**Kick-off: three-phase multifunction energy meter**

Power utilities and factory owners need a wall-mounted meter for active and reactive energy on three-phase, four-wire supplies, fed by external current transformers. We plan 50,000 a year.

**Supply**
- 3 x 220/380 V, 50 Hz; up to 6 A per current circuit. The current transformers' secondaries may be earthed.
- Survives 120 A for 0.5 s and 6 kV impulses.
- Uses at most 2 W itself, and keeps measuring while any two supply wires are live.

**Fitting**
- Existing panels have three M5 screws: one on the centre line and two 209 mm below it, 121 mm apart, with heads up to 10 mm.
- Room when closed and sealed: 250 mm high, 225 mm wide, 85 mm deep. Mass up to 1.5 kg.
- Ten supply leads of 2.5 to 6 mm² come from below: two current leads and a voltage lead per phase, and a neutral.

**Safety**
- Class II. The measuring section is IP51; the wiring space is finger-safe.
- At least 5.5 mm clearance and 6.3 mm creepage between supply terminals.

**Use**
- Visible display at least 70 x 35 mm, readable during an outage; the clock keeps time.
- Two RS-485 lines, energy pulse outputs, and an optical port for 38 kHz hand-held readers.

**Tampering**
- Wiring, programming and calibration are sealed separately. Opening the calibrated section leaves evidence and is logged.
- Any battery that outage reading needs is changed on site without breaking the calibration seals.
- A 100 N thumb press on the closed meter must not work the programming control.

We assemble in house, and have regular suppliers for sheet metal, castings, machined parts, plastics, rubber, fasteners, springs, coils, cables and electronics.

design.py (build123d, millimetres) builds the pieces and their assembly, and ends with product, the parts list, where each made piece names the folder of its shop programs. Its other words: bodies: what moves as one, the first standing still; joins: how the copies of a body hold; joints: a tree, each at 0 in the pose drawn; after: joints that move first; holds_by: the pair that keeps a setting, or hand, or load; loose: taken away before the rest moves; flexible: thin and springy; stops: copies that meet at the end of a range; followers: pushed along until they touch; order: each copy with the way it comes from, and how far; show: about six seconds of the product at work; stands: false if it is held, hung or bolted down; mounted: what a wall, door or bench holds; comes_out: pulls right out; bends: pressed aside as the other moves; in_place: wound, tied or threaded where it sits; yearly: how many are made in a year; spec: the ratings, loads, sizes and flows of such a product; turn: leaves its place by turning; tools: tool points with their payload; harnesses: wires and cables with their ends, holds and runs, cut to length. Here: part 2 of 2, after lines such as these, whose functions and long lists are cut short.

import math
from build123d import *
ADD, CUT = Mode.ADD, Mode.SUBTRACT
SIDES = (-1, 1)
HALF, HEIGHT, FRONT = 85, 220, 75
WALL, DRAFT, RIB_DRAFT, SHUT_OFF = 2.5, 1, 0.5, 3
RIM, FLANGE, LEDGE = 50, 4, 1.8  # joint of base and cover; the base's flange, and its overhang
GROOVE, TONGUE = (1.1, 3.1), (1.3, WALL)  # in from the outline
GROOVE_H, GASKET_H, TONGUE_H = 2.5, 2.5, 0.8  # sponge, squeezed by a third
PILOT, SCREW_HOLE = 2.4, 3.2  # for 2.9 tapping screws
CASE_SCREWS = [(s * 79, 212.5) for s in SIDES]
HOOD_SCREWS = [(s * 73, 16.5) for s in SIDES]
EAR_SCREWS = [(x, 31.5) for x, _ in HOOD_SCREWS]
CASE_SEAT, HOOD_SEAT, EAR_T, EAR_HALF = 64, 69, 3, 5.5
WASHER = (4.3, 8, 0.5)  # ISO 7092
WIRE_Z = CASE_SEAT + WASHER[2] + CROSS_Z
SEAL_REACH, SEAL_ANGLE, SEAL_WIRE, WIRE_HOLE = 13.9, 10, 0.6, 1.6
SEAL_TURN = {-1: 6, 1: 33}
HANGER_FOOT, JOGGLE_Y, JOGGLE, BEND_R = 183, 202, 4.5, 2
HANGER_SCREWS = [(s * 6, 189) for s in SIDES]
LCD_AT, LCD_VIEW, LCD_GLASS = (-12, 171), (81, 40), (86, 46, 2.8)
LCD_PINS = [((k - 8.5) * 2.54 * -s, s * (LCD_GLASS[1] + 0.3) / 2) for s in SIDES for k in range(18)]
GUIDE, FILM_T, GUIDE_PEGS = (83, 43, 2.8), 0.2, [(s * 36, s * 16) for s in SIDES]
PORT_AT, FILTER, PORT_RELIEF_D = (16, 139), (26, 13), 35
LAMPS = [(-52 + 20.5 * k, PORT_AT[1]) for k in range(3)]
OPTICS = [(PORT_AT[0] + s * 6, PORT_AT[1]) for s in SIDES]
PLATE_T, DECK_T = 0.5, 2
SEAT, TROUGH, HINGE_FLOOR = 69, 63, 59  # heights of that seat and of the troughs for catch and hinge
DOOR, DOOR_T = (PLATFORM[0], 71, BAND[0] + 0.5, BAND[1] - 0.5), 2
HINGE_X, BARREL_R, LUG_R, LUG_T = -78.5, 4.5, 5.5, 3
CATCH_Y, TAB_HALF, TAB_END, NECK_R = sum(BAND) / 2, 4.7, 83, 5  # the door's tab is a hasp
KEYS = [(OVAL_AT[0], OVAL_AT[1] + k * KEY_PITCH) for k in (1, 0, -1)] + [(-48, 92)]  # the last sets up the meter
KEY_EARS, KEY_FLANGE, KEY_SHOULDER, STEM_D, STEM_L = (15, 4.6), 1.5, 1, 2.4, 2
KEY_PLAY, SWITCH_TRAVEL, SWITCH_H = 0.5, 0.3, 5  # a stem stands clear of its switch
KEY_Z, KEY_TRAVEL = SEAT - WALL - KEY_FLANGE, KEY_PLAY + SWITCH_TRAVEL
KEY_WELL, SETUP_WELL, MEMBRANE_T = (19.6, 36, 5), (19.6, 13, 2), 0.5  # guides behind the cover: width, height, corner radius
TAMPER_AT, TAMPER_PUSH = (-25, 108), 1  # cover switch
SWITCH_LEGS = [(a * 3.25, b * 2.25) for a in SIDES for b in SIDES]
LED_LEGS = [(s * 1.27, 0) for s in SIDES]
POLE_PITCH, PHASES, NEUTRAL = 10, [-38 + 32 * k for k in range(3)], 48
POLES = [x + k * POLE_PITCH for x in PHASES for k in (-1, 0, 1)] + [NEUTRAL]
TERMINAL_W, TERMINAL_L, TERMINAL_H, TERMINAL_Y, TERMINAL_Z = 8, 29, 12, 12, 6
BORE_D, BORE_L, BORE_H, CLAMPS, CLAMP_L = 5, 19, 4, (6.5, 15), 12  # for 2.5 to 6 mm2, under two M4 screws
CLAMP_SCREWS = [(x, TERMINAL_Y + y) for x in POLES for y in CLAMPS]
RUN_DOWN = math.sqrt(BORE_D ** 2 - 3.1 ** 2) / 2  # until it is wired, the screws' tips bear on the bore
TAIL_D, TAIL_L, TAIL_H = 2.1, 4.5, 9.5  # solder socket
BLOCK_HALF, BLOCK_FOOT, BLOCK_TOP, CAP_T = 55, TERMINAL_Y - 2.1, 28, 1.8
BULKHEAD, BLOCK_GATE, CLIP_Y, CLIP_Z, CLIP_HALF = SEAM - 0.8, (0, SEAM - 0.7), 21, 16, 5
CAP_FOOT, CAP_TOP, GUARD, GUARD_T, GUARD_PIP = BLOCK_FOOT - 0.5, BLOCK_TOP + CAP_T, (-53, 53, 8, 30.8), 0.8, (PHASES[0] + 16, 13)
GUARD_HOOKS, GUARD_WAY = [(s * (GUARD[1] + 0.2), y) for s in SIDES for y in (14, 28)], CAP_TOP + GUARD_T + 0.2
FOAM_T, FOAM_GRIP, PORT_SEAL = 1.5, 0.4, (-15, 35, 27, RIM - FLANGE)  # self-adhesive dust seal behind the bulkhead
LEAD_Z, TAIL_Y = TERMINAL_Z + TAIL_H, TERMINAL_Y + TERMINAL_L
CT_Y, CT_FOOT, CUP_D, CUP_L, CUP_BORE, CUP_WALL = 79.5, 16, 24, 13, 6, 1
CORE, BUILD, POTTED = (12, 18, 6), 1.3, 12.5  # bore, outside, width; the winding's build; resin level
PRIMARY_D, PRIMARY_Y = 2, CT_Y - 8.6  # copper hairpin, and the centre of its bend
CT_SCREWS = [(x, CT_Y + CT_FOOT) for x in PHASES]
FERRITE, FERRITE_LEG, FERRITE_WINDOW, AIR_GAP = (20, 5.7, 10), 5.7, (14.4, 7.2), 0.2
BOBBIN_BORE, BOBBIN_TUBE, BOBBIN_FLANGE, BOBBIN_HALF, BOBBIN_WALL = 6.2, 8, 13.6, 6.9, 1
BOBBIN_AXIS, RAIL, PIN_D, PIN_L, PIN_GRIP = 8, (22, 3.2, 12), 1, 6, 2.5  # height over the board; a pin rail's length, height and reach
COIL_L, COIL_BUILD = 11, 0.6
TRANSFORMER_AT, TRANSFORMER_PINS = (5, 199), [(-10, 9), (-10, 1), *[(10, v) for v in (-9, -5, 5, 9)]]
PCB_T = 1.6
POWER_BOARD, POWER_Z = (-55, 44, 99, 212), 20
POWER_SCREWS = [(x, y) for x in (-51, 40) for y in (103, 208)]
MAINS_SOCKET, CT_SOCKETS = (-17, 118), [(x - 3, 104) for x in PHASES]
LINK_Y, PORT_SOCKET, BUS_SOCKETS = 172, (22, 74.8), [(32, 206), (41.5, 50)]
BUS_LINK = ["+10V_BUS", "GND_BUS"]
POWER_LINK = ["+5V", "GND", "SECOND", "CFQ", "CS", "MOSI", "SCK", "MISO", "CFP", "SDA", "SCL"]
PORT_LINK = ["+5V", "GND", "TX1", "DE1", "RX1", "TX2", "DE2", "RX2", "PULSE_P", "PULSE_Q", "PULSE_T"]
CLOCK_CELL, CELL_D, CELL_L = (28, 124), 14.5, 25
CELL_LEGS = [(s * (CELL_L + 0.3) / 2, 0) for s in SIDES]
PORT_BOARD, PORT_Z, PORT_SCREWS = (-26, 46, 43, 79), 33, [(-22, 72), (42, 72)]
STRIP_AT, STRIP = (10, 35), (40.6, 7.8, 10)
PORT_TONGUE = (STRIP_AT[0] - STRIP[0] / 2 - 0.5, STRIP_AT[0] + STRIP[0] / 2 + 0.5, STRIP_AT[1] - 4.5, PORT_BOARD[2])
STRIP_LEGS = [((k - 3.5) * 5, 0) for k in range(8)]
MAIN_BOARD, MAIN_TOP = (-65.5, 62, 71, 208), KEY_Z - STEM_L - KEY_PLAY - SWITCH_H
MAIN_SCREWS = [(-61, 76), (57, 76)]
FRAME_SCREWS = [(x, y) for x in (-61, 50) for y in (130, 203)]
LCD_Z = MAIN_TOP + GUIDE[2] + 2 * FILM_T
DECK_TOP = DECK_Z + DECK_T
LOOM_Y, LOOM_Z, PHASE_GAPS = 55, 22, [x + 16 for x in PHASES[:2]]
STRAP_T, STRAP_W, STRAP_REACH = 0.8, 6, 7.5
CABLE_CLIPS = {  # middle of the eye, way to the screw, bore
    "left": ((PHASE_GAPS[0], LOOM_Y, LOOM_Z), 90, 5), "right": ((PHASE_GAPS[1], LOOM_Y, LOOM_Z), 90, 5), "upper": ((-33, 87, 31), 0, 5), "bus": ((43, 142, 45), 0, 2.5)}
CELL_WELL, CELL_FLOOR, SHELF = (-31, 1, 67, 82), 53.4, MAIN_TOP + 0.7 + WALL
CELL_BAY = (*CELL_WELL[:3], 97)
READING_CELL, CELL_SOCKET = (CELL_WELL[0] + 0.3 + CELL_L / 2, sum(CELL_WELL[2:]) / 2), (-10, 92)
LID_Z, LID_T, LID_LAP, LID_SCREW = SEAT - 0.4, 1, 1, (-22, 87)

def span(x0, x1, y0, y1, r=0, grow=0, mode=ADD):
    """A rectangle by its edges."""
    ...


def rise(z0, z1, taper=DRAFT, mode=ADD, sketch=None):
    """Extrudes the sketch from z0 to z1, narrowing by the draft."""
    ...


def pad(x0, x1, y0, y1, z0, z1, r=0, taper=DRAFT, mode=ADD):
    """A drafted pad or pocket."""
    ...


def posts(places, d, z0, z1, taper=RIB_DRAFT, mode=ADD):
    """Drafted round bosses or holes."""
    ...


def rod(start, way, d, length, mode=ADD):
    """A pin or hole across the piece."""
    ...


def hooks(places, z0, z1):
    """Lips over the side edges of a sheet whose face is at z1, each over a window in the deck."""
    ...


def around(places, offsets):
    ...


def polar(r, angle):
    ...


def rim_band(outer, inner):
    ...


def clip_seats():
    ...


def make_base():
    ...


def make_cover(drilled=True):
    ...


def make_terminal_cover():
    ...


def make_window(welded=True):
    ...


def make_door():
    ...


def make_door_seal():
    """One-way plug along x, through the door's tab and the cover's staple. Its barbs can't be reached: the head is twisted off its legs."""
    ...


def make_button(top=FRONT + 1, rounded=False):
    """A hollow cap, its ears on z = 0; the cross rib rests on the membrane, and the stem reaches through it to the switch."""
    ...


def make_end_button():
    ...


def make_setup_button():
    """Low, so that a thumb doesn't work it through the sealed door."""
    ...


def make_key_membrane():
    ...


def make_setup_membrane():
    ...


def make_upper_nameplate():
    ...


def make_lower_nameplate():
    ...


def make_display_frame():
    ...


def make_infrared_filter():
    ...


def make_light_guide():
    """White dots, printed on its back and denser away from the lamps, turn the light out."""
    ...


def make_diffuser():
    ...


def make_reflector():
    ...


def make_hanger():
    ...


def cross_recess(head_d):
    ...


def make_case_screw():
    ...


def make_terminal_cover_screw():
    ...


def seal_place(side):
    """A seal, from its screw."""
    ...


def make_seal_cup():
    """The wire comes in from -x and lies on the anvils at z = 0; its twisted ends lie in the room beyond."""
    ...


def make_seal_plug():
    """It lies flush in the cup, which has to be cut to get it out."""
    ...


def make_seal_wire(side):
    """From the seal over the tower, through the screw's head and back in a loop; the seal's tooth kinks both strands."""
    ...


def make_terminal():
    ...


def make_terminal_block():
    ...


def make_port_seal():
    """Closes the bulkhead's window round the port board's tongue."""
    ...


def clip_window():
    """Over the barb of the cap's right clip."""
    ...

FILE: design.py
def make_block_cap():
    inner, outer = BLOCK_HALF + 0.1, BLOCK_HALF + 1.6
    with BuildPart() as cap:
        pad(0, BLOCK_HALF - 0.5, CAP_FOOT, BULKHEAD, CAP_TOP, BLOCK_TOP, taper=0)  # passes a wall screw's head of 11
        pad(0, outer, CLIP_Y - CLIP_HALF, CLIP_Y + CLIP_HALF, CAP_TOP, BLOCK_TOP, taper=0)
        pad(inner, outer, CLIP_Y - CLIP_HALF, CLIP_Y + CLIP_HALF, BLOCK_TOP, CLIP_Z - 2.6, taper=RIB_DRAFT)
        with BuildSketch(Plane.XZ.offset(-CLIP_Y)), Locations((inner, CLIP_Z - 0.1)):  # barb
            Polygon((0.5, 0), (-0.8, 0), (-0.8, -0.6), (0.2, -2.5), (0.5, -2.5), align=None)
        extrude(amount=2.5, both=True)
        add(clip_window(), mode=CUT)
        mirror(about=Plane.YZ)
        with Locations(*[(x, TERMINAL_Y + 1.3) for x in POLES]):  # fingers hold the terminals' mouths down
            pad(-2.5, 2.5, -0.7, 0.7, BLOCK_TOP, TERMINAL_Z + TERMINAL_H + 0.1, taper=RIB_DRAFT)
        with Locations((STRIP_AT[0], STRIP_AT[1] - STRIP[1] / 2)):  # bears the auxiliary strip
            pad(-STRIP[0] / 2, STRIP[0] / 2, 0, 1.3, CAP_TOP, PORT_Z, taper=RIB_DRAFT)
        hooks(GUARD_HOOKS, BLOCK_TOP, GUARD_WAY)
        posts([GUARD_PIP], 2.8, CAP_TOP, CAP_TOP + 0.5, 30)
        posts(CLAMP_SCREWS, 6.5, CAP_TOP, BLOCK_TOP, 0, CUT)
    return cap.part


def make_screw_guard():
    """Slides over the clamp screws' holes and clicks onto a pip."""
    with BuildPart() as sheet:
        with BuildSketch():
            span(*GUARD, r=1.5)
            with Locations(GUARD_PIP):
                Circle(1.5, mode=CUT)
        extrude(amount=GUARD_T)
    return sheet.part


def make_battery_lid():
    with BuildPart() as lid:
        with BuildSketch():
            span(*CELL_BAY, r=1.5, grow=LID_LAP)
            with Locations(LID_SCREW):
                Circle(SCREW_HOLE / 2, mode=CUT)
        extrude(amount=LID_T)
    return lid.part


def ring(bore, outside, z0, z1):
    with BuildPart() as body:
        posts([(0, 0)], outside, z0, z1, 0)
        posts([(0, 0)], bore, z0, z1, 0, CUT)
    return body.part


def cup_room():
    with BuildPart() as room:
        posts([(0, 0)], CUP_D - 2 * CUP_WALL, CUP_L, CUP_WALL, DRAFT)
        posts([(0, 0)], CUP_BORE + 2 * CUP_WALL, 0, CUP_L, DRAFT, CUT)
        fillet(room.edges().group_by(Axis.Z)[0], 0.6)
    return room.part


def make_ct_core():
    return ring(*CORE[:2], CUP_WALL + BUILD, CUP_WALL + BUILD + CORE[2])


def make_ct_winding():
    """The secondary; its leads leave at the gap between start and finish."""
    bore, outside, width = CORE
    with BuildPart() as winding:
        with BuildSketch(Plane.XZ), Locations(((bore + outside) / 4, CUP_WALL + BUILD + width / 2)):
            RectangleRounded((outside - bore) / 2 + 2 * BUILD, width + 2 * BUILD, BUILD)
            Rectangle((outside - bore) / 2, width, mode=CUT)
        revolve()
        posts([(0, -(bore + outside) / 4)], 2, CUP_L, CUP_L / 2, 0, CUT)
    return winding.part


def make_ct_cup():
    with BuildPart() as cup:
        posts([(0, 0)], CUP_D, CUP_L, 0, DRAFT)
        fillet(cup.edges().sort_by(Axis.Z)[0], 1.5 * CUP_WALL)
        pad(CUP_D / 2 - CUP_WALL, CT_FOOT + 4, -WALL / 2 - 0.05, WALL / 2 + 0.05, CUP_L, 2 * CUP_WALL, taper=RIB_DRAFT)
        add(cup_room(), mode=CUT)
        posts([(0, 0)], CUP_BORE, 0, CUP_L, DRAFT, CUT)
        rod((CT_FOOT, -WALL, CUP_L / 2), (0, 1, 0), SCREW_HOLE, 2 * WALL, CUT)
    return cup.part


def make_ct_potting():
    with BuildPart() as resin:
        add(cup_room())
        add([make_ct_winding(), make_ct_core()], mode=CUT)
        split(bisect_by=Plane.XY.offset(POTTED), keep=Keep.BOTTOM)
    return resin.part


def make_ct_primary():
    end = TAIL_Y - TAIL_L + 0.5 - PRIMARY_Y
    with BuildPart() as hairpin:
        with BuildLine():
            Line((POLE_PITCH, end), (POLE_PITCH, 0))
            CenterArc((0, 0), POLE_PITCH, 0, 180)
            Line((-POLE_PITCH, 0), (-POLE_PITCH, end))
        with BuildSketch(Plane((POLE_PITCH, end, 0), z_dir=(0, 1, 0))):
            Circle(PRIMARY_D / 2)
        sweep()
    return hairpin.part


def make_supply_core(stock=0):
    """One E, its legs on z = 0."""
    width, thick, length = FERRITE
    with BuildPart() as core:
        with BuildSketch(Plane.XZ) as side:
            span(-width / 2, width / 2, -stock, length)
            span(-FERRITE_WINDOW[0] / 2, FERRITE_WINDOW[0] / 2, -stock, FERRITE_WINDOW[1], mode=CUT)
            span(-FERRITE_LEG / 2, FERRITE_LEG / 2, -stock or AIR_GAP / 2, length)
            fillet(side.vertices().group_by(Axis.Y)[-2], 0.3)
        extrude(amount=thick / 2, both=True)
    return core.part


def bobbin_pin_holes(length, mode=ADD):
    for z, x in TRANSFORMER_PINS:
        rod((x, PIN_GRIP - BOBBIN_AXIS, z), (0, -1, 0), PIN_D - 0.05, length, mode)


def bobbin_room(side):
    """The upper or lower half of the room between the flanges, which opens outward."""
    inner, far = BOBBIN_HALF - BOBBIN_WALL, 2 * RAIL[0]
    with BuildPart() as room:
        with BuildSketch(Plane.XZ):
            Rectangle(2 * far, 2 * inner)
        extrude(amount=-side * far, taper=-RIB_DRAFT)
        with BuildSketch():
            RectangleRounded(BOBBIN_TUBE, BOBBIN_TUBE, 1)
        extrude(amount=BOBBIN_HALF, both=True, mode=CUT)
        fillet(room.edges().filter_by(lambda e: 1 < abs(e.center().Y) < BOBBIN_TUBE and abs(e.center().Z) > 1), 0.4)
    return room.part


def make_supply_bobbin():
    """Along z, with the board toward -y."""
    half = BOBBIN_FLANGE / 2
    with BuildPart() as bobbin:
        pad(-half, half, -half, half, 0, BOBBIN_HALF, r=1, taper=RIB_DRAFT)
        pad(-RAIL[0] / 2, RAIL[0] / 2, -BOBBIN_AXIS, RAIL[1] - BOBBIN_AXIS, BOBBIN_HALF - BOBBIN_WALL, RAIL[2], taper=RIB_DRAFT)
        with BuildSketch():
            Rectangle(BOBBIN_BORE, BOBBIN_BORE)
        rise(0, BOBBIN_HALF, -RIB_DRAFT, CUT)
        mirror(about=Plane.XY)
        for s in SIDES:
            add(bobbin_room(s), mode=CUT)
        bobbin_pin_holes(PIN_L, CUT)
    return bobbin.part


def coil(layer):
    """Its ends, which are wrapped and soldered on the bobbin's pins, aren't drawn."""
    with BuildPart() as winding:
        with BuildSketch():
            for build, mode in (((layer + 1) * COIL_BUILD, ADD), (layer * COIL_BUILD, CUT)):
                RectangleRounded(BOBBIN_TUBE + 2 * build, BOBBIN_TUBE + 2 * build, 1 + build, mode=mode)
        extrude(amount=COIL_L / 2, both=True)
    return winding.part


def make_mains_winding():
    return coil(0)


def make_logic_winding():
    return coil(1)


def make_bus_winding():
    return coil(2)


def bare_board(fields, *drills, notch=None):
    with BuildPart() as board:
        with BuildSketch() as plan:
            for field in fields:
                span(*field)
            if notch:
                span(*notch, grow=WALL + 1, mode=CUT)
            fillet(plan.vertices(), 1)
            for places, d in drills:
                with Locations(*places):
                    Circle(d / 2, mode=CUT)
        extrude(amount=PCB_T)
    return board.part


def make_power_board():
    return bare_board([POWER_BOARD], (POWER_SCREWS, SCREW_HOLE), (around([CLOCK_CELL], CELL_LEGS), 1.2), (around([TRANSFORMER_AT], TRANSFORMER_PINS), PIN_D + 0.3))


def make_port_board():
    return bare_board([PORT_BOARD, PORT_TONGUE], (PORT_SCREWS, SCREW_HOLE), (around([STRIP_AT], STRIP_LEGS), 1.3))


def make_main_board():
    return bare_board([MAIN_BOARD], (MAIN_SCREWS + FRAME_SCREWS, SCREW_HOLE), (around([LCD_AT], GUIDE_PEGS), 2.2), (around([LCD_AT], LCD_PINS), 0.9),
                      (around(LAMPS + OPTICS[:1], LED_LEGS), 0.9), (around(KEYS + [TAMPER_AT], SWITCH_LEGS), 1.1), notch=CELL_WELL)


# Bought parts


def make_gasket():
    """At its free height."""
    with BuildPart() as gasket:
        extrude(rim_band(*GROOVE), GASKET_H)
    return gasket.part


def make_lcd():
    with BuildPart() as lcd:
        Box(*LCD_GLASS, align=(Align.CENTER, Align.CENTER, Align.MIN))
        with BuildSketch(Plane.XY.offset(1.4)), Locations(*LCD_PINS):
            Rectangle(0.7, 0.4)
        extrude(amount=-8)
    return lcd.part


def make_led(d, height):
    with BuildPart() as led:
        posts([(0, 0)], d, 0, height, 0)
        fillet(led.edges().sort_by(Axis.Z)[-1], d / 2 - 0.1)
        posts([(0, 0)], d + 0.8, 0, 1, 0)
        posts(LED_LEGS, 0.5, 0, -4, 0)
    return led.part


def make_switch():
    with BuildPart() as switch:
        pad(-3, 3, -3, 3, 0, 3.5, taper=0)
        posts(SWITCH_LEGS, 0.9, 1.5, -3.5, 0)
        posts([(0, 0)], 3.6, 3.5, 2 - SWITCH_TRAVEL, 0, CUT)
    return switch.part


def make_plunger(top=SWITCH_H):
    with BuildPart() as plunger:
        posts([(0, 0)], 3.5, 2, top, 0)
    return plunger.part


def make_cell(tabs=False):
    with BuildPart() as cell:
        rod((-CELL_L / 2, 0, CELL_D / 2), (1, 0, 0), CELL_D, CELL_L)
        if tabs:
            with BuildSketch(Plane.XY.offset(CELL_D / 2)), Locations(*CELL_LEGS):
                Rectangle(0.4, 1)
            extrude(amount=-CELL_D / 2 - 3.5)
    return cell.part


def make_cable_clip(bore):
    r = bore / 2 + STRAP_T
    with BuildPart() as clip:
        with BuildSketch(Plane.XZ):
            Circle(r)
            span(0, STRAP_REACH + STRAP_W / 2, -r, 2 * STRAP_T - r)
            Circle(bore / 2, mode=CUT)
        extrude(amount=STRAP_W / 2, both=True)
        posts([(STRAP_REACH, 0)], SCREW_HOLE, -r, 0, 0, CUT)
    return clip.part


def make_bobbin_pin():
    with BuildPart() as pin:
        posts([(0, 0)], PIN_D, PIN_GRIP, PIN_GRIP - PIN_L, 0)
        chamfer(pin.edges().filter_by(GeomType.CIRCLE), 0.25)
    return pin.part


def make_infrared_receiver():
    with BuildPart() as module:
        pad(-2, 2, -2.5, 2.5, 0, 2.2, taper=5)
        posts([(0, 0)], 3.4, 2.2, 4, 0)
        fillet(module.edges().sort_by(Axis.Z)[-1], 1.6)
        with GridLocations(0, 2.54, 1, 2):
            pad(-3.5, 3.5, -0.25, 0.25, 0, 0.4, taper=0)
    return module.part


def make_auxiliary_strip():
    with BuildPart() as strip:
        Box(*STRIP, align=(Align.CENTER, Align.CENTER, Align.MIN))
        posts(STRIP_LEGS, 1, 0, -3.5, 0)
        posts(STRIP_LEGS, 3.8, STRIP[2], STRIP[2] - 2, 0, CUT)
        with Locations(*STRIP_LEGS):
            pad(-1.5, 1.5, -STRIP[1], 1.5, 1.5, 5, taper=0, mode=CUT)
    return strip.part


def make_pan_screw(d, length, head_d, head_h, point=0.45):
    with BuildPart() as screw:
        with BuildSketch(Plane.XZ):
            Polygon((0, -length), (d / 2 - max(point / 2, 0.45), -length), (d / 2, point - length), (d / 2, 0), (head_d / 2, 0),
                    (head_d / 2, head_h * 0.45), (head_d * 0.3, head_h), (0, head_h), align=None)
        revolve()
        with BuildSketch(Plane.XY.offset(head_h)):
            Polygon(*cross_recess(head_d * 0.9), align=None)
        extrude(amount=-head_h / 2, mode=CUT)
    return screw.part


# The meter hangs on the wall y = 0 and faces -y.
UP = Rot(90, 0, 0)
OUT, BACK, ABOVE, BELOW, RIGHT, LEFT = [0, -1, 0], [0, 1, 0], [0, 0, 1], [0, 0, -1], [1, 0, 0], [-1, 0, 0]


def at(x, y, z):
    return [x, -z, y]


def on(places, z):
    return [UP * Pos(x, y, z) for x, y in places]


if __name__ == "__main__":
    tapping, m4, insert = make_pan_screw(2.9, 9.5, 5.5, 2.4, 2.3), make_pan_screw(4, 10, 8, 3.1), ring(4, 5, -8, 0)
    terminal, clamp, primary, end_button = make_terminal(), make_pan_screw(4, CLAMP_L, 8, 3.1), make_ct_primary(), make_end_button()
    core, winding, cup, potting = make_ct_core(), make_ct_winding(), make_ct_cup(), make_ct_potting()
    switch, plunger, lamp, washer = make_switch(), make_plunger(), make_led(5, 8.6), ring(*WASHER[:2], 0, WASHER[2])
    case_screw, hood_screw = make_case_screw(), make_terminal_cover_screw()
    seal_cup, seal_plug = make_seal_cup(), make_seal_plug()
    cts = [UP * Plane((x + CUP_L / 2, CT_Y, LEAD_Z), x_dir=(0, 1, 0), z_dir=(-1, 0, 0)).location for x in PHASES]
    keys, behind = on(KEYS, KEY_Z), Pos(0, 0, -KEY_SHOULDER - MEMBRANE_T)
    towers = on(CASE_SCREWS, WIRE_Z)
    seals = [p * seal_place(s) * Pos(0, 0, -SEAL_WIRE / 2) for s, p in zip(SIDES, towers)]
    *loom_clips, (bus_eye, _, bus_bore) = CABLE_CLIPS.values()
    ferrite, pin, loom_clip = make_supply_core(), make_bobbin_pin(), make_cable_clip(loom_clips[0][2])
    supply = UP * Plane((*TRANSFORMER_AT, POWER_Z + PCB_T + BOBBIN_AXIS), x_dir=(0, 1, 0), z_dir=(1, 0, 0)).location
    assembly = Compound(children=[
        UP * make_base(),  # Base-1
        *[p * insert for p in on(CASE_SCREWS + EAR_SCREWS + HOOD_SCREWS, RIM)],  # Insert
        UP * make_hanger(),  # Hanger-1
        *[p * Rot(180, 0, 0) * tapping for p in on(HANGER_SCREWS, JOGGLE)],  # Hanger screw
        UP * make_terminal_block(),  # Terminal block-1
        *[p * terminal for p in on([(x, TERMINAL_Y) for x in POLES], TERMINAL_Z)],  # Terminal
        *[p * clamp for p in on(CLAMP_SCREWS, TERMINAL_Z + BORE_H + CLAMP_L - RUN_DOWN)],  # Clamp screw
        UP * make_block_cap(),  # Block cap-1
        UP * Pos(0, 0, CAP_TOP) * make_screw_guard(),  # Screw guard-1
        UP * Pos(0, TAIL_Y + FOAM_T) * Rot(90, 0, 0) * make_port_seal(),  # Port seal-1
        *[p * core for p in cts],  # CT core
        *[p * winding for p in cts],  # CT winding
        *[p * cup for p in cts],  # CT cup
        *[p * potting for p in cts],  # CT potting
        *[p * primary for p in on([(x, PRIMARY_Y) for x in PHASES], LEAD_Z)],  # CT primary
        *[p * tapping for p in on(CT_SCREWS, LEAD_Z + WALL / 2)],  # CT screw
        UP * Pos(0, 0, PORT_Z) * make_port_board(),  # Port board-1
        UP * Pos(*STRIP_AT, PORT_Z + PCB_T) * make_auxiliary_strip(),  # Auxiliary strip-1
        UP * Pos(0, 0, POWER_Z) * make_power_board(),  # Power board-1
        UP * Pos(*CLOCK_CELL, POWER_Z + PCB_T) * make_cell(tabs=True),  # Clock cell-1
        supply * make_supply_bobbin(),  # Supply bobbin-1
        *[p * pin for p in on(around([TRANSFORMER_AT], TRANSFORMER_PINS), POWER_Z + PCB_T)],  # Bobbin pin
        supply * make_mains_winding(),  # Mains winding-1
        supply * make_logic_winding(),  # Logic winding-1
        supply * make_bus_winding(),  # Bus winding-1
        *[supply * Pos(0, (FERRITE[1] - BOBBIN_BORE) / 2) * Rot(0, turn, 0) * ferrite for turn in (0, 180)],  # Supply core
        *[UP * Pos(eye) * Rot(0, 0, way) * loom_clip for eye, way, _ in loom_clips],  # Loom clip
        UP * Pos(bus_eye) * make_cable_clip(bus_bore),  # Bus clip-1
        *[UP * Pos(p + (0, 0, 2 * STRAP_T)) * tapping for p in clip_seats()],  # Clip screw
        UP * Pos(0, 0, MAIN_TOP - PCB_T) * make_main_board(),  # Main board-1
        *[p * tapping for p in on(PORT_SCREWS, PORT_Z + PCB_T) + on(POWER_SCREWS, POWER_Z + PCB_T)],  # Board screw
        *[p * tapping for p in on(MAIN_SCREWS, MAIN_TOP) + on(FRAME_SCREWS, MAIN_TOP + PCB_T)],  # Board screw
        *[p * switch for p in on(KEYS, MAIN_TOP)],  # Switch
        *[p * plunger for p in on(KEYS, MAIN_TOP)],  # Switch plunger
        UP * Pos(*TAMPER_AT, MAIN_TOP) * switch,  # Cover switch-1
        UP * Pos(*TAMPER_AT, MAIN_TOP) * make_plunger(SWITCH_H - TAMPER_PUSH),  # Cover switch plunger-1
        *[p * lamp for p in on(LAMPS, MAIN_TOP)],  # LED
        UP * Pos(*OPTICS[0], MAIN_TOP) * make_led(3, 5.2),  # Infrared emitter-1
        UP * Pos(*OPTICS[1], MAIN_TOP) * make_infrared_receiver(),  # Infrared receiver-1
        UP * Pos(*LCD_AT, MAIN_TOP) * make_reflector(),  # Reflector-1
        UP * Pos(*LCD_AT, MAIN_TOP + FILM_T) * make_light_guide(),  # Light guide-1
        UP * Pos(*LCD_AT, LCD_Z - FILM_T) * make_diffuser(),  # Diffuser-1
        UP * Pos(*LCD_AT, LCD_Z) * make_lcd(),  # LCD-1
        UP * make_display_frame(),  # Display frame-1
        UP * Pos(*PORT_AT, DECK_TOP) * make_infrared_filter(),  # Infrared filter-1
        UP * Pos(0, 0, DECK_TOP) * make_upper_nameplate(),  # Upper nameplate-1
        UP * Pos(0, 0, RIM - GROOVE_H) * make_gasket(),  # Gasket-1
        UP * make_cover(),  # Cover-1
        UP * make_window(),  # Window-1
        keys[0] * end_button,  # End button-1
        keys[1] * make_button(),  # Button-1
        keys[2] * Rot(0, 0, 180) * end_button,  # End button-2
        keys[3] * make_setup_button(),  # Setup button-1
        keys[1] * behind * make_key_membrane(),  # Key membrane-1
        keys[3] * behind * make_setup_membrane(),  # Setup membrane-1
        UP * Pos(*READING_CELL, CELL_FLOOR) * make_cell(),  # Reading cell-1
        UP * Pos(0, 0, LID_Z) * make_battery_lid(),  # Battery lid-1
        UP * Pos(*LID_SCREW, LID_Z + LID_T) * tapping,  # Lid screw-1
        UP * make_door(),  # Door-1
        UP * Pos(0, 0, FRONT - DOOR_T - PLATE_T) * make_lower_nameplate(),  # Lower nameplate-1
        UP * Pos(0, CATCH_Y, SEAT) * make_door_seal(),  # Door seal-1
        *[p * m4 for p in on(EAR_SCREWS, RIM + EAR_T)],  # Ear screw
        *[p * washer for p in on(CASE_SCREWS, CASE_SEAT)],  # Case washer
        *[p * case_screw for p in on(CASE_SCREWS, CASE_SEAT + WASHER[2])],  # Case screw
        towers[0] * make_seal_wire(-1),  # Left seal wire-1
        towers[1] * make_seal_wire(1),  # Right seal wire-1
        *[p * seal_cup for p in seals],  # Seal cup
        *[p * seal_plug for p in seals],  # Seal plug
        UP * make_terminal_cover(),  # Terminal cover-1
        *[p * Rot(0, 0, 45) * hood_screw for p in on(HOOD_SCREWS, HOOD_SEAT)],  # Terminal cover screw
    ])


def copies(name, last, first=1):
    return [f"{name}-{k}" for k in range(first, last + 1)]


CASE_WHITE, YELLOW_ZINC = "#e3e5e0 plastic", "brass"
WINDINGS = ["Mains winding", "Logic winding", "Bus winding"]
MADE = {
    "Base": ("PC V0", CASE_WHITE), "Cover": ("PC V0", CASE_WHITE), "Terminal cover": ("PC V0", CASE_WHITE),
    "Window": ("PC", "clear"), "Door": ("PC", "clear"), "Door seal": ("ABS", "#d9666b plastic"),
    "Key membrane": ("rubber CR", "black rubber"), "Setup membrane": ("rubber CR", "black rubber"),
    "Port seal": ("foam", "black rubber"), "Screw guard": ("PC V0", "clear"), "Battery lid": ("PC V0", CASE_WHITE), "Reflector": ("PET", "white plastic"),
    "Button": ("PC V0", CASE_WHITE), "End button": ("PC V0", CASE_WHITE), "Setup button": ("PC V0", CASE_WHITE),
    "Upper nameplate": ("PC", "#e2dade plastic"), "Lower nameplate": ("PC", "#e2dade plastic"),
    "Display frame": ("PC V0", "black plastic"), "Infrared filter": ("PC", "#9c1010 plastic"),
    "Light guide": ("acrylic", "clear"), "Diffuser": ("PET", "white plastic"), "Hanger": ("mild steel S235", YELLOW_ZINC),
    "Case screw": ("cold-heading steel C10C", YELLOW_ZINC), "Terminal cover screw": ("cold-heading steel C10C", YELLOW_ZINC),
    "Seal cup": ("PP", "#e8e2e0 plastic"), "Seal plug": ("ABS", "#2114a8 plastic"),
    "Terminal block": ("PBT-GF30 V0", "dark grey plastic"), "Block cap": ("PC V0", "dark grey plastic"), "Terminal": ("brass C360", "nickel"),
    "CT core": ("nanocrystalline iron ribbon", "grey plastic"), "CT winding": ("copper winding", "copper"), "CT cup": ("PBT-GF30 V0", "black plastic"),
    "CT potting": ("cast epoxy", "black plastic"), "CT primary": ("copper ETP", "tin"),
    "Supply core": ("ceramic ferrite MnZn", "dark grey plastic"), "Supply bobbin": ("PBT-GF30 V0", "black plastic"), **{name: ("copper winding", "copper") for name in WINDINGS},
    "Power board": ("FR4", "green plastic"), "Port board": ("FR4", "green plastic"), "Main board": ("FR4", "green plastic"),
}
TRAITS = {"Window": {"set": True}, **{name: {"flexible": True} for name in ("Upper nameplate", "Screw guard", "Door seal")}}
TACTILE, DETECTOR = "tactile switch 6 x 6 x 5, 2.5 N, 12 V 50 mA", "detector switch 6 x 6, 1.5 mm travel, 12 V 50 mA"
BUTTONS = {"up": "End button-1", "enter": "Button-1", "down": "End button-2", "setup": "Setup button-1"}
M4_PITCH, UNDONE = 0.7, {f"cover screw {k}": 10 * 360 for k in (1, 2)}
UNSEALED = 12
DOOR_OPEN = 207  # on the bench; once hung, its tip meets the wall 4 degrees earlier and spares the hinge
MEMBRANES = ["Key membrane-1", "Setup membrane-1"]
SEAL_WIRES = ["Left seal wire", "Right seal wire"]
PHASE_COLOURS = ["yellow", "green", "red"]
TAPS = [2, 5, 8, 10]  # the voltage and neutral terminals
ON_MAIN_BOARD = [*copies("Switch", 4), "Cover switch-1", *copies("LED", 3), "Infrared emitter-1", "Infrared receiver-1"]


def clip_hold(name, copy):
    eye, way, _ = CABLE_CLIPS[name]
    return {"by": copy, "at": at(*eye), "along": LEFT if way else ABOVE, "after": copy}


def voltage_loom():
    """From the terminals, through three screwed clips, to one latching plug with every other way left empty.
    Each core is crimped in a pin that fills its terminal's solder socket, and which isn't drawn."""
    return {"name": "Voltage loom", "after": "@power",
            "ends": {**{f"t{k}": {"on": f"Terminal-{n}", "by": "solder", "at": at(POLES[n - 1], TAIL_Y, LEAD_Z), "out": ABOVE, "after": f"Terminal-{n}"}
                        for k, n in enumerate(TAPS, 1)}, "plug": {"board": "Power board-1", "ref": "J1"}},
            "holds": {name: clip_hold(name, copy) for name, copy in zip(CABLE_CLIPS, copies("Loom clip", 3))},
            "runs": [["t4", 50, at(NEUTRAL - 4, 52, 20), at(PHASES[2], 56, LOOM_Z), "right"], ["t3", 26, "right"], ["right", 33, "left"], ["t2", 26, "left"],
                     ["left", 42, "upper"], ["t1", 51, "upper"], ["upper", 51, at(MAINS_SOCKET[0] - 5, MAINS_SOCKET[1] - 12, 47), "plug"]],
            "wires": [[net, f"t{k}.1", f"plug.{2 * k - 1}", f"AWG22 600 V {colour}", 0.02]
                      for k, (net, colour) in enumerate(zip(["L1", "L2", "L3", "N>GND"], PHASE_COLOURS + ["blue"]), 1)]}


def bus_supply():
    """The RS-485 lines' isolated supply: sleeved, as it passes live parts."""
    source, sink = BUS_SOCKETS
    return {"name": "Bus supply", "after": "Board screw-6",
            "ends": {"source": {"board": "Power board-1", "ref": "J6"}, "sink": {"board": "Port board-1", "ref": "J3"}},
            "holds": {"clip": clip_hold("bus", "Bus clip-1")},
            "runs": [{"via": ["source", 78, at(source[0] + 3, source[1] - 14, 44), "clip", 104, at(sink[0] + 3, sink[1] + 13, 53), "sink"], "cover": "sleeve"}],
            "wires": [[net, f"source.{k}", f"sink.{k}", f"AWG26 {colour}", 0.06] for k, (net, colour) in enumerate(zip(BUS_LINK, ("red", "black")), 1)]}


def cell_leads():
    x, y = READING_CELL[0] + CELL_L / 2, READING_CELL[1]
    return {"name": "Cell leads", "after": "Reading cell-1",
            "ends": {"cell": {"on": "Reading cell-1", "by": "lead", "at": at(x, y, SHELF + 2), "out": RIGHT, "row": OUT, "pitch": 1.2},
                     "plug": {"board": "Main board-1", "ref": "J3"}},
            "runs": [["cell", 29, at(x + 4.5, y + 7, SHELF + 4), "plug"]],
            "wires": [["VCELL", "cell.1", "plug.1", "AWG30 red", 0.02], ["GND", "cell.2", "plug.2", "AWG30 black", 0.02]]}


def secondary_leads(k, colour):
    """A transformer's own twisted leads and plug."""
    face, (u, v) = PHASES[k - 1] + CUP_L / 2 - POTTED, CT_SOCKETS[k - 1]
    return {"name": f"CT leads {k}", "after": "@power",
            "ends": {"coil": {"on": f"CT potting-{k}", "by": "lead", "at": at(face, CT_Y, LEAD_Z + 7), "out": LEFT, "row": ABOVE, "pitch": 1.2},
                     "plug": {"board": "Power board-1", "ref": f"J{k + 1}", "keyed": "by the phase's wire colour"}},
            "runs": [{"via": ["coil", 50, at(face - 7, CT_Y + 6, 27), at(u, v - 10, 40), "plug"], "cover": "twisted"}],
            "wires": [[f"CT{k}P", "coil.1", "plug.1", f"AWG28 {colour}", 0.003], [f"CT{k}N", "coil.2", "plug.2", "AWG28 black", 0.003]]}


def board_link(name, lower, upper, nets, length, *way):
    colours = ["red", "black", "orange", "yellow", "green", "blue", "violet", "grey", "white", "brown", "pink"]
    return {"name": name, "after": "@main",
            "ends": {"lower": {"board": lower[0], "ref": lower[1], "after": "@ports"}, "upper": {"board": "Main board-1", "ref": upper}},
            "runs": [["lower", length, *way, "upper"]],
            "wires": [[net, f"lower.{k}", f"upper.{k}", f"AWG28 {colour}", 0.35 if k < 3 else 0.01] for k, (net, colour) in enumerate(zip(nets, colours), 1)]}


product = {
    "name": "Three-phase multifunction energy meter",
    "yearly": 50000,
    "pieces": {
        **{name: {"folder": name.lower().replace(" ", "_"), "material": material, "finish": finish, **TRAITS.get(name, {})} for name, (material, finish) in MADE.items()},
        "Insert": {"bought": "INSERT M4x8"}, "Bobbin pin": {"bought": "tinned solder pin 1 x 6, knurled", "material": "brass", "finish": "tin", "grams": 0.04},
        "Case washer": {"bought": "small washer ISO 7092, 4.3 x 8 x 0.5", "material": "steel", "finish": "zinc steel", "grams": 0.14},
        "Clamp screw": {"bought": "ISO7045 M4x12"}, "Ear screw": {"bought": "ISO7045 M4x10"},
        **{name: {"bought": "TAPPING 2.9x9.5"} for name in ("Hanger screw", "CT screw", "Board screw", "Clip screw", "Lid screw")},
        **{name: {"bought": f"nylon P-clip for cables of {CABLE_CLIPS[key][2]}", "material": "PA6", "finish": "white plastic", "grams": 0.2, "flexible": True}
           for name, key in (("Loom clip", "left"), ("Bus clip", "bus"))},
        "LED": {"bought": "LED 5", "finish": "#a01414 plastic"},
        "Infrared emitter": {"bought": "infrared diode 3 mm, 940 nm, 20 mA", "finish": "clear", "grams": 0.1},
        "Infrared receiver": {"bought": "infrared receiver module IRM-H638T, 38 kHz, 2.7 to 5.5 V", "finish": "black plastic", "grams": 0.1},
        "LCD": {"bought": "segment LCD 86 x 46, 4 x 32, 36 pins, 3 V", "finish": "#93ba78 plastic", "grams": 28},
        "Switch": {"bought": TACTILE, "finish": "black plastic", "grams": 0.3},
        "Switch plunger": {"bought": TACTILE, "finish": "black plastic", "grams": 0.05},
        "Cover switch": {"bought": DETECTOR, "finish": "black plastic", "grams": 0.3},
        "Cover switch plunger": {"bought": DETECTOR, "finish": "white plastic", "grams": 0.05},
        "Reading cell": {"bought": "primary cell ER14250, 3.6 V 1.2 Ah, sleeved, with leads and plug", "finish": "#5a3a8c plastic", "grams": 10},
        "Clock cell": {"bought": "primary cell CR14250, 3 V 0.85 Ah, with solder tabs", "finish": "#2a4a9c plastic", "grams": 11},
        "Auxiliary strip": {"bought": "PCB screw terminal strip, 8 ways, pitch 5, 250 V 8 A", "finish": "green plastic", "grams": 9},
        "Gasket": {"bought": "neoprene foam strip 2 x 2.5, ends glued", "material": "foam", "finish": "black rubber", "grams": 1},
        **{name: {"bought": "stranded sealing wire 0.6", "material": "copper", "finish": "copper", "grams": 0.1, "flexible": True} for name in SEAL_WIRES},
    },
    "bodies": {
        "case": ["Base-1"], "door": ["Door-1", "Lower nameplate-1"], "door seal": ["Door seal-1"],
        "terminal cover": ["Terminal cover-1"], "guard": ["Screw guard-1"], **{f"cover screw {k}": [f"Terminal cover screw-{k}"] for k in (1, 2)},
        **{f"clamp {k}": [f"Clamp screw-{k}"] for k in range(1, len(CLAMP_SCREWS) + 1)},
        **{name: [cap] for name, cap in BUTTONS.items()}, **{f"{name} switch": [f"Switch plunger-{k}"] for k, name in enumerate(BUTTONS, 1)},
    },
    "joins": [
        # The inserts are heat-set, and drawn without the knurl that melts into the plastic
        *[[c, "Base-1", "press"] for c in copies("Insert", 6)],
        ["Block cap-1", "Terminal block-1", "snap"], ["Door-1", "Cover-1", "snap"], ["Door seal-1", "Cover-1", "snap"],
        *[[c, "Terminal block-1", "press"] for c in copies("Terminal", len(POLES))],
        *[[f"CT primary-{k}", f"Terminal-{n}", "solder"] for k in (1, 2, 3) for n in (3 * k - 2, 3 * k)],  # soft solder, by iron
        # A winding is wound on its core, and bonded to it only by the potting
        *[[f"CT {a}-{k}", f"CT {b}-{k}", "glue"] for k in (1, 2, 3) for a, b in (("winding", "core"), ("potting", "winding"), ("potting", "cup"))],
        *[[c, other, how] for c in copies("Bobbin pin", 6) for other, how in (("Supply bobbin-1", "press"), ("Power board-1", "solder"))],
        # The supply transformer's cores are cemented, and the whole is dipped in varnish
        *[[f"{a}-1", f"{b}-1", "glue"] for a, b in zip(WINDINGS, ["Supply bobbin", *WINDINGS])],
        ["Supply core-1", "Supply core-2", "glue"], *[[c, "Supply bobbin-1", "glue"] for c in copies("Supply core", 2)],
        ["Auxiliary strip-1", "Port board-1", "solder"], ["Clock cell-1", "Power board-1", "solder"],
        *[[c, "Main board-1", "solder"] for c in ON_MAIN_BOARD + ["LCD-1"]],
        ["Diffuser-1", "Light guide-1", "glue"], ["Reflector-1", "Light guide-1", "glue"],  # along their rims only
        ["Infrared filter-1", "Display frame-1", "glue"],
        *[[c, "Cover-1", "glue"] for c in MEMBRANES], ["Port seal-1", "Terminal block-1", "glue"],
        ["Upper nameplate-1", "Display frame-1", "snap"], ["Lower nameplate-1", "Door-1", "glue"],
        ["Window-1", "Cover-1", "weld"],  # ultrasonic
        # A seal wire's ends are twisted together under the plug; it is drawn as a closed loop
        *[[f"{wire}-1", f"{name}-{k}", "tie"] for k, wire in enumerate(SEAL_WIRES, 1) for name in ("Case screw", "Seal cup")],
        *[[f"Seal plug-{k}", f"Seal cup-{k}", "snap"] for k in (1, 2)],
    ],
    "joints": [  # the sealed cover, its screws and its switch move only at a test station and have no joints
        {"name": "door", "type": "hinge", "on": "case", "moves": "door", "at": at(HINGE_X, CATCH_Y, SEAT), "axis": BELOW,
         "range": [0, DOOR_OPEN], "after": {"door seal": UNSEALED}, "holds_by": "hand"},
        {"name": "door seal", "type": "slide", "on": "case", "moves": "door seal", "at": at(TAB_END, CATCH_Y, SEAT), "axis": RIGHT, "range": [0, UNSEALED], "comes_out": True},
        *[{"name": body, "type": "slide", "on": "case", "moves": body, "at": at(*place, KEY_Z), "axis": BACK, "range": [0, travel]}
          for name, place in zip(BUTTONS, KEYS) for body, travel in ((name, KEY_TRAVEL), (f"{name} switch", SWITCH_TRAVEL))],
        *[{"name": f"cover screw {k}", "type": "screw", "on": "case", "moves": f"cover screw {k}", "at": at(*place, RIM), "axis": OUT,
           "pitch": M4_PITCH, "range": [0, UNDONE[f"cover screw {k}"]], "comes_out": True} for k, place in enumerate(HOOD_SCREWS, 1)],
        {"name": "terminal cover", "type": "slide", "on": "case", "moves": "terminal cover", "at": at(*HOOD_SCREWS[0], RIM), "axis": OUT,
         "range": [0, 90], "loose": True, "after": UNDONE},  # screwed on, and loose only once both screws are out
        {"name": "guard", "type": "slide", "on": "case", "moves": "guard", "at": at(*GUARD_PIP, CAP_TOP), "axis": BELOW,
         "range": [0, 25], "comes_out": True, "after": {**UNDONE, "terminal cover": 90}},
        *[{"name": f"clamp {k}", "type": "screw", "on": "case", "moves": f"clamp {k}", "at": at(*place, TERMINAL_Z + TERMINAL_H),
           "axis": OUT, "pitch": M4_PITCH, "range": [0, 7 * 360]} for k, place in enumerate(CLAMP_SCREWS, 1)],
    ],

    "stops": [
        {"joint": "door", "at": 0, "between": ["Door-1", "Cover-1"]}, {"joint": "door", "at": DOOR_OPEN, "between": ["Door-1", "Cover-1"]},
        *[{"joint": name, "at": 0, "between": [cap, "Cover-1"]} for name, cap in BUTTONS.items()],
        *[{"joint": f"{name} switch", "at": SWITCH_TRAVEL, "between": [f"Switch plunger-{k}", f"Switch-{k}"]} for k, name in enumerate(BUTTONS, 1)],
    ],
    "followers": [{"joint": f"{name} switch", "between": [f"Switch plunger-{k}", cap], "toward": -1} for k, (name, cap) in enumerate(BUTTONS.items(), 1)],
    "bends": [[MEMBRANES[name == "setup"], cap] for name, cap in BUTTONS.items()],
    "harnesses": [
        voltage_loom(), bus_supply(), cell_leads(),
        *[secondary_leads(k, colour) for k, colour in enumerate(PHASE_COLOURS, 1)],
        board_link("Power link", ("Power board-1", "J5"), "J1", POWER_LINK, 70, at(66, LINK_Y, 28), at(76, LINK_Y, 50)),
        board_link("Port link", ("Port board-1", "J1"), "J2", PORT_LINK, 50, at(PORT_SOCKET[0], 68, 49), at(PORT_SOCKET[0], 57, 55)),
    ],
    "order": [
        {"put": ["Base-1"]},
        {"put": copies("Insert", 6), "from": OUT, "travel": 20},
        {"put": ["Hanger-1"], "from": BACK, "travel": 15},
        {"put": copies("Hanger screw", 2), "from": BACK, "travel": 20},
        *[{"group": f"ct{k}", "steps": [
            {"put": [f"CT core-{k}"]},
            {"put": [f"CT winding-{k}"], "in_place": "wound"},
            {"put": [f"CT cup-{k}"], "from": RIGHT, "travel": 20},
            {"put": [f"CT potting-{k}"], "in_place": "poured"},
            {"put": [f"CT primary-{k}"], "turn": {"at": at(x, PRIMARY_Y, LEAD_Z), "axis": OUT, "angle": 90}, "from": LEFT, "travel": 60},
            {"put": [f"Terminal-{3 * k - 2}", f"Terminal-{3 * k}"], "from": BELOW, "travel": 10},
        ]} for k, x in enumerate(PHASES, 1)],
        *[{"group": f"tap{n}", "steps": [{"put": [f"Terminal-{n}"]}]} for n in TAPS],  # its lead is soldered on at the bench
        {"group": "block", "steps": [
            {"put": ["Terminal block-1"]},
            *[{"put": [f"@tap{n}"], "from": ABOVE, "travel": 40} for n in TAPS],
            *[{"put": [f"@ct{k}"], "from": ABOVE, "travel": 40} for k in (1, 2, 3)],
            {"put": copies("Clamp screw", 20), "from": OUT, "travel": 40},
            {"put": ["Block cap-1"], "from": OUT, "travel": 40},
            {"put": ["Screw guard-1"], "from": BELOW, "travel": 25},
        ]},
        {"put": ["@block"], "from": OUT, "travel": 60},
        {"put": copies("CT screw", 3), "from": OUT, "travel": 55},
        {"group": "supply", "steps": [
            {"put": ["Supply bobbin-1"]},
            {"put": copies("Bobbin pin", 6), "from": BACK, "travel": 10},
            *[{"put": [f"{name}-1"], "in_place": "wound"} for name in WINDINGS],
            *[{"put": [f"Supply core-{k}"], "from": way, "travel": 15} for k, way in ((1, RIGHT), (2, LEFT))],
        ]},
        {"group": "power", "steps": [{"put": ["Power board-1"]}, *[{"put": [c], "from": OUT, "travel": 10} for c in ("@supply", "Clock cell-1")]]},
        {"put": ["@power"], "from": OUT, "travel": 45},
        {"put": copies("Loom clip", 3), "from": OUT, "travel": 40},
        {"put": copies("Clip screw", 3), "from": OUT, "travel": 50},
        {"group": "ports", "steps": [
            {"put": ["Port board-1"]},
            {"put": ["Port seal-1"], "from": BELOW, "travel": 20},
            {"put": ["Auxiliary strip-1"], "from": OUT, "travel": 10},
        ]},
        {"put": ["@ports"], "path": [at(0, 14, 0), at(0, 0, 30)]},
        {"put": copies("Board screw", 6), "from": OUT, "travel": 50},
        *[{"put": [c], "from": OUT, "travel": 25} for c in ("Bus clip-1", "Clip screw-4")],
        {"group": "main", "steps": [
            {"put": ["Main board-1"]},
            {"put": ON_MAIN_BOARD + copies("Switch plunger", 4) + ["Cover switch plunger-1"], "from": OUT, "travel": 10},
            *[{"put": [c], "from": OUT, "travel": 15} for c in ("Reflector-1", "Light guide-1", "Diffuser-1", "LCD-1")],
        ]},
        {"put": ["@main"], "from": OUT, "travel": 20},
        {"put": ["Display frame-1"], "from": OUT, "travel": 15},
        {"put": copies("Board screw", 12, 7), "from": OUT, "travel": 25},
        *[{"put": [c], "from": OUT, "travel": 25} for c in ("Infrared filter-1", "Upper nameplate-1", "Gasket-1")],
        {"group": "door", "steps": [{"put": ["Door-1"]}, {"put": ["Lower nameplate-1"], "from": BACK, "travel": 15}]},
        {"group": "cover", "steps": [
            {"put": ["Cover-1"]},
            {"put": ["Window-1"], "from": BACK, "travel": 30},
            {"put": list(BUTTONS.values()), "from": BACK, "travel": 30},
            {"put": MEMBRANES, "from": BACK, "travel": 30},
        ]},
        {"put": ["@cover"], "from": OUT, "travel": 30},
        {"put": copies("Case washer", 2), "from": OUT, "travel": 15},
        {"put": copies("Case screw", 2) + copies("Ear screw", 2), "from": OUT, "travel": 35},
        *[{"put": [c], "from": OUT, "travel": 25} for c in ("Reading cell-1", "Battery lid-1", "Lid screw-1")],
        {"put": ["@door"], "turn": {"at": at(HINGE_X, CATCH_Y, SEAT), "axis": BELOW, "angle": 90}, "from": LEFT, "travel": 20},
        {"put": ["Door seal-1"], "from": RIGHT, "travel": UNSEALED},
        {"put": [f"{wire}-1" for wire in SEAL_WIRES], "in_place": "threaded"},
        *[{"put": [f"Seal cup-{k}"], "from": at(*polar(1, 90 - s * (90 - SEAL_TURN[s]))), "travel": 20} for k, s in enumerate(SIDES, 1)],
        {"put": copies("Seal plug", 2), "from": OUT, "travel": 12},
        {"put": ["Terminal cover-1"], "from": OUT, "travel": 80},
        {"put": copies("Terminal cover screw", 2), "from": OUT, "travel": 35},
    ],
    "show": [
        {"light": True, "seconds": 0.6},
        {"move": {"up": KEY_TRAVEL}, "seconds": 0.3}, {"move": {"up": 0}, "seconds": 0.3},
        {"move": {"door seal": UNSEALED}, "seconds": 0.8},
        {"move": {"door": 120}, "seconds": 1.4},
        {"move": {"setup": KEY_TRAVEL}, "seconds": 0.3}, {"move": {"setup": 0}, "seconds": 0.3},
        {"move": {"door": 0}, "seconds": 1},
        {"move": {"door seal": 0}, "seconds": 0.8},
    ],
    "stands": False,
    "mounted": ["Base-1", "Hanger-1"],
    "spec": {
        "volts": 380, "amps": 6, "hz": 50, "ka": 0.12, "bil_kv": 6, "watts": 1.5, "watts_lost": 1.5, "cooling": "AN", "ip": 51, "grams": 1100,
        "mates": [["Base-1", "holes 121"], ["Hanger-1", "keyhole for a 5 mm wall screw"], ["Terminal-1", "pillar terminal, bore 5"]],
        "swap": {"pull": ABOVE, "grip": "Cover-1", "release": "two wall screws under the terminal cover", "live": False, "tools": True},
    },
}
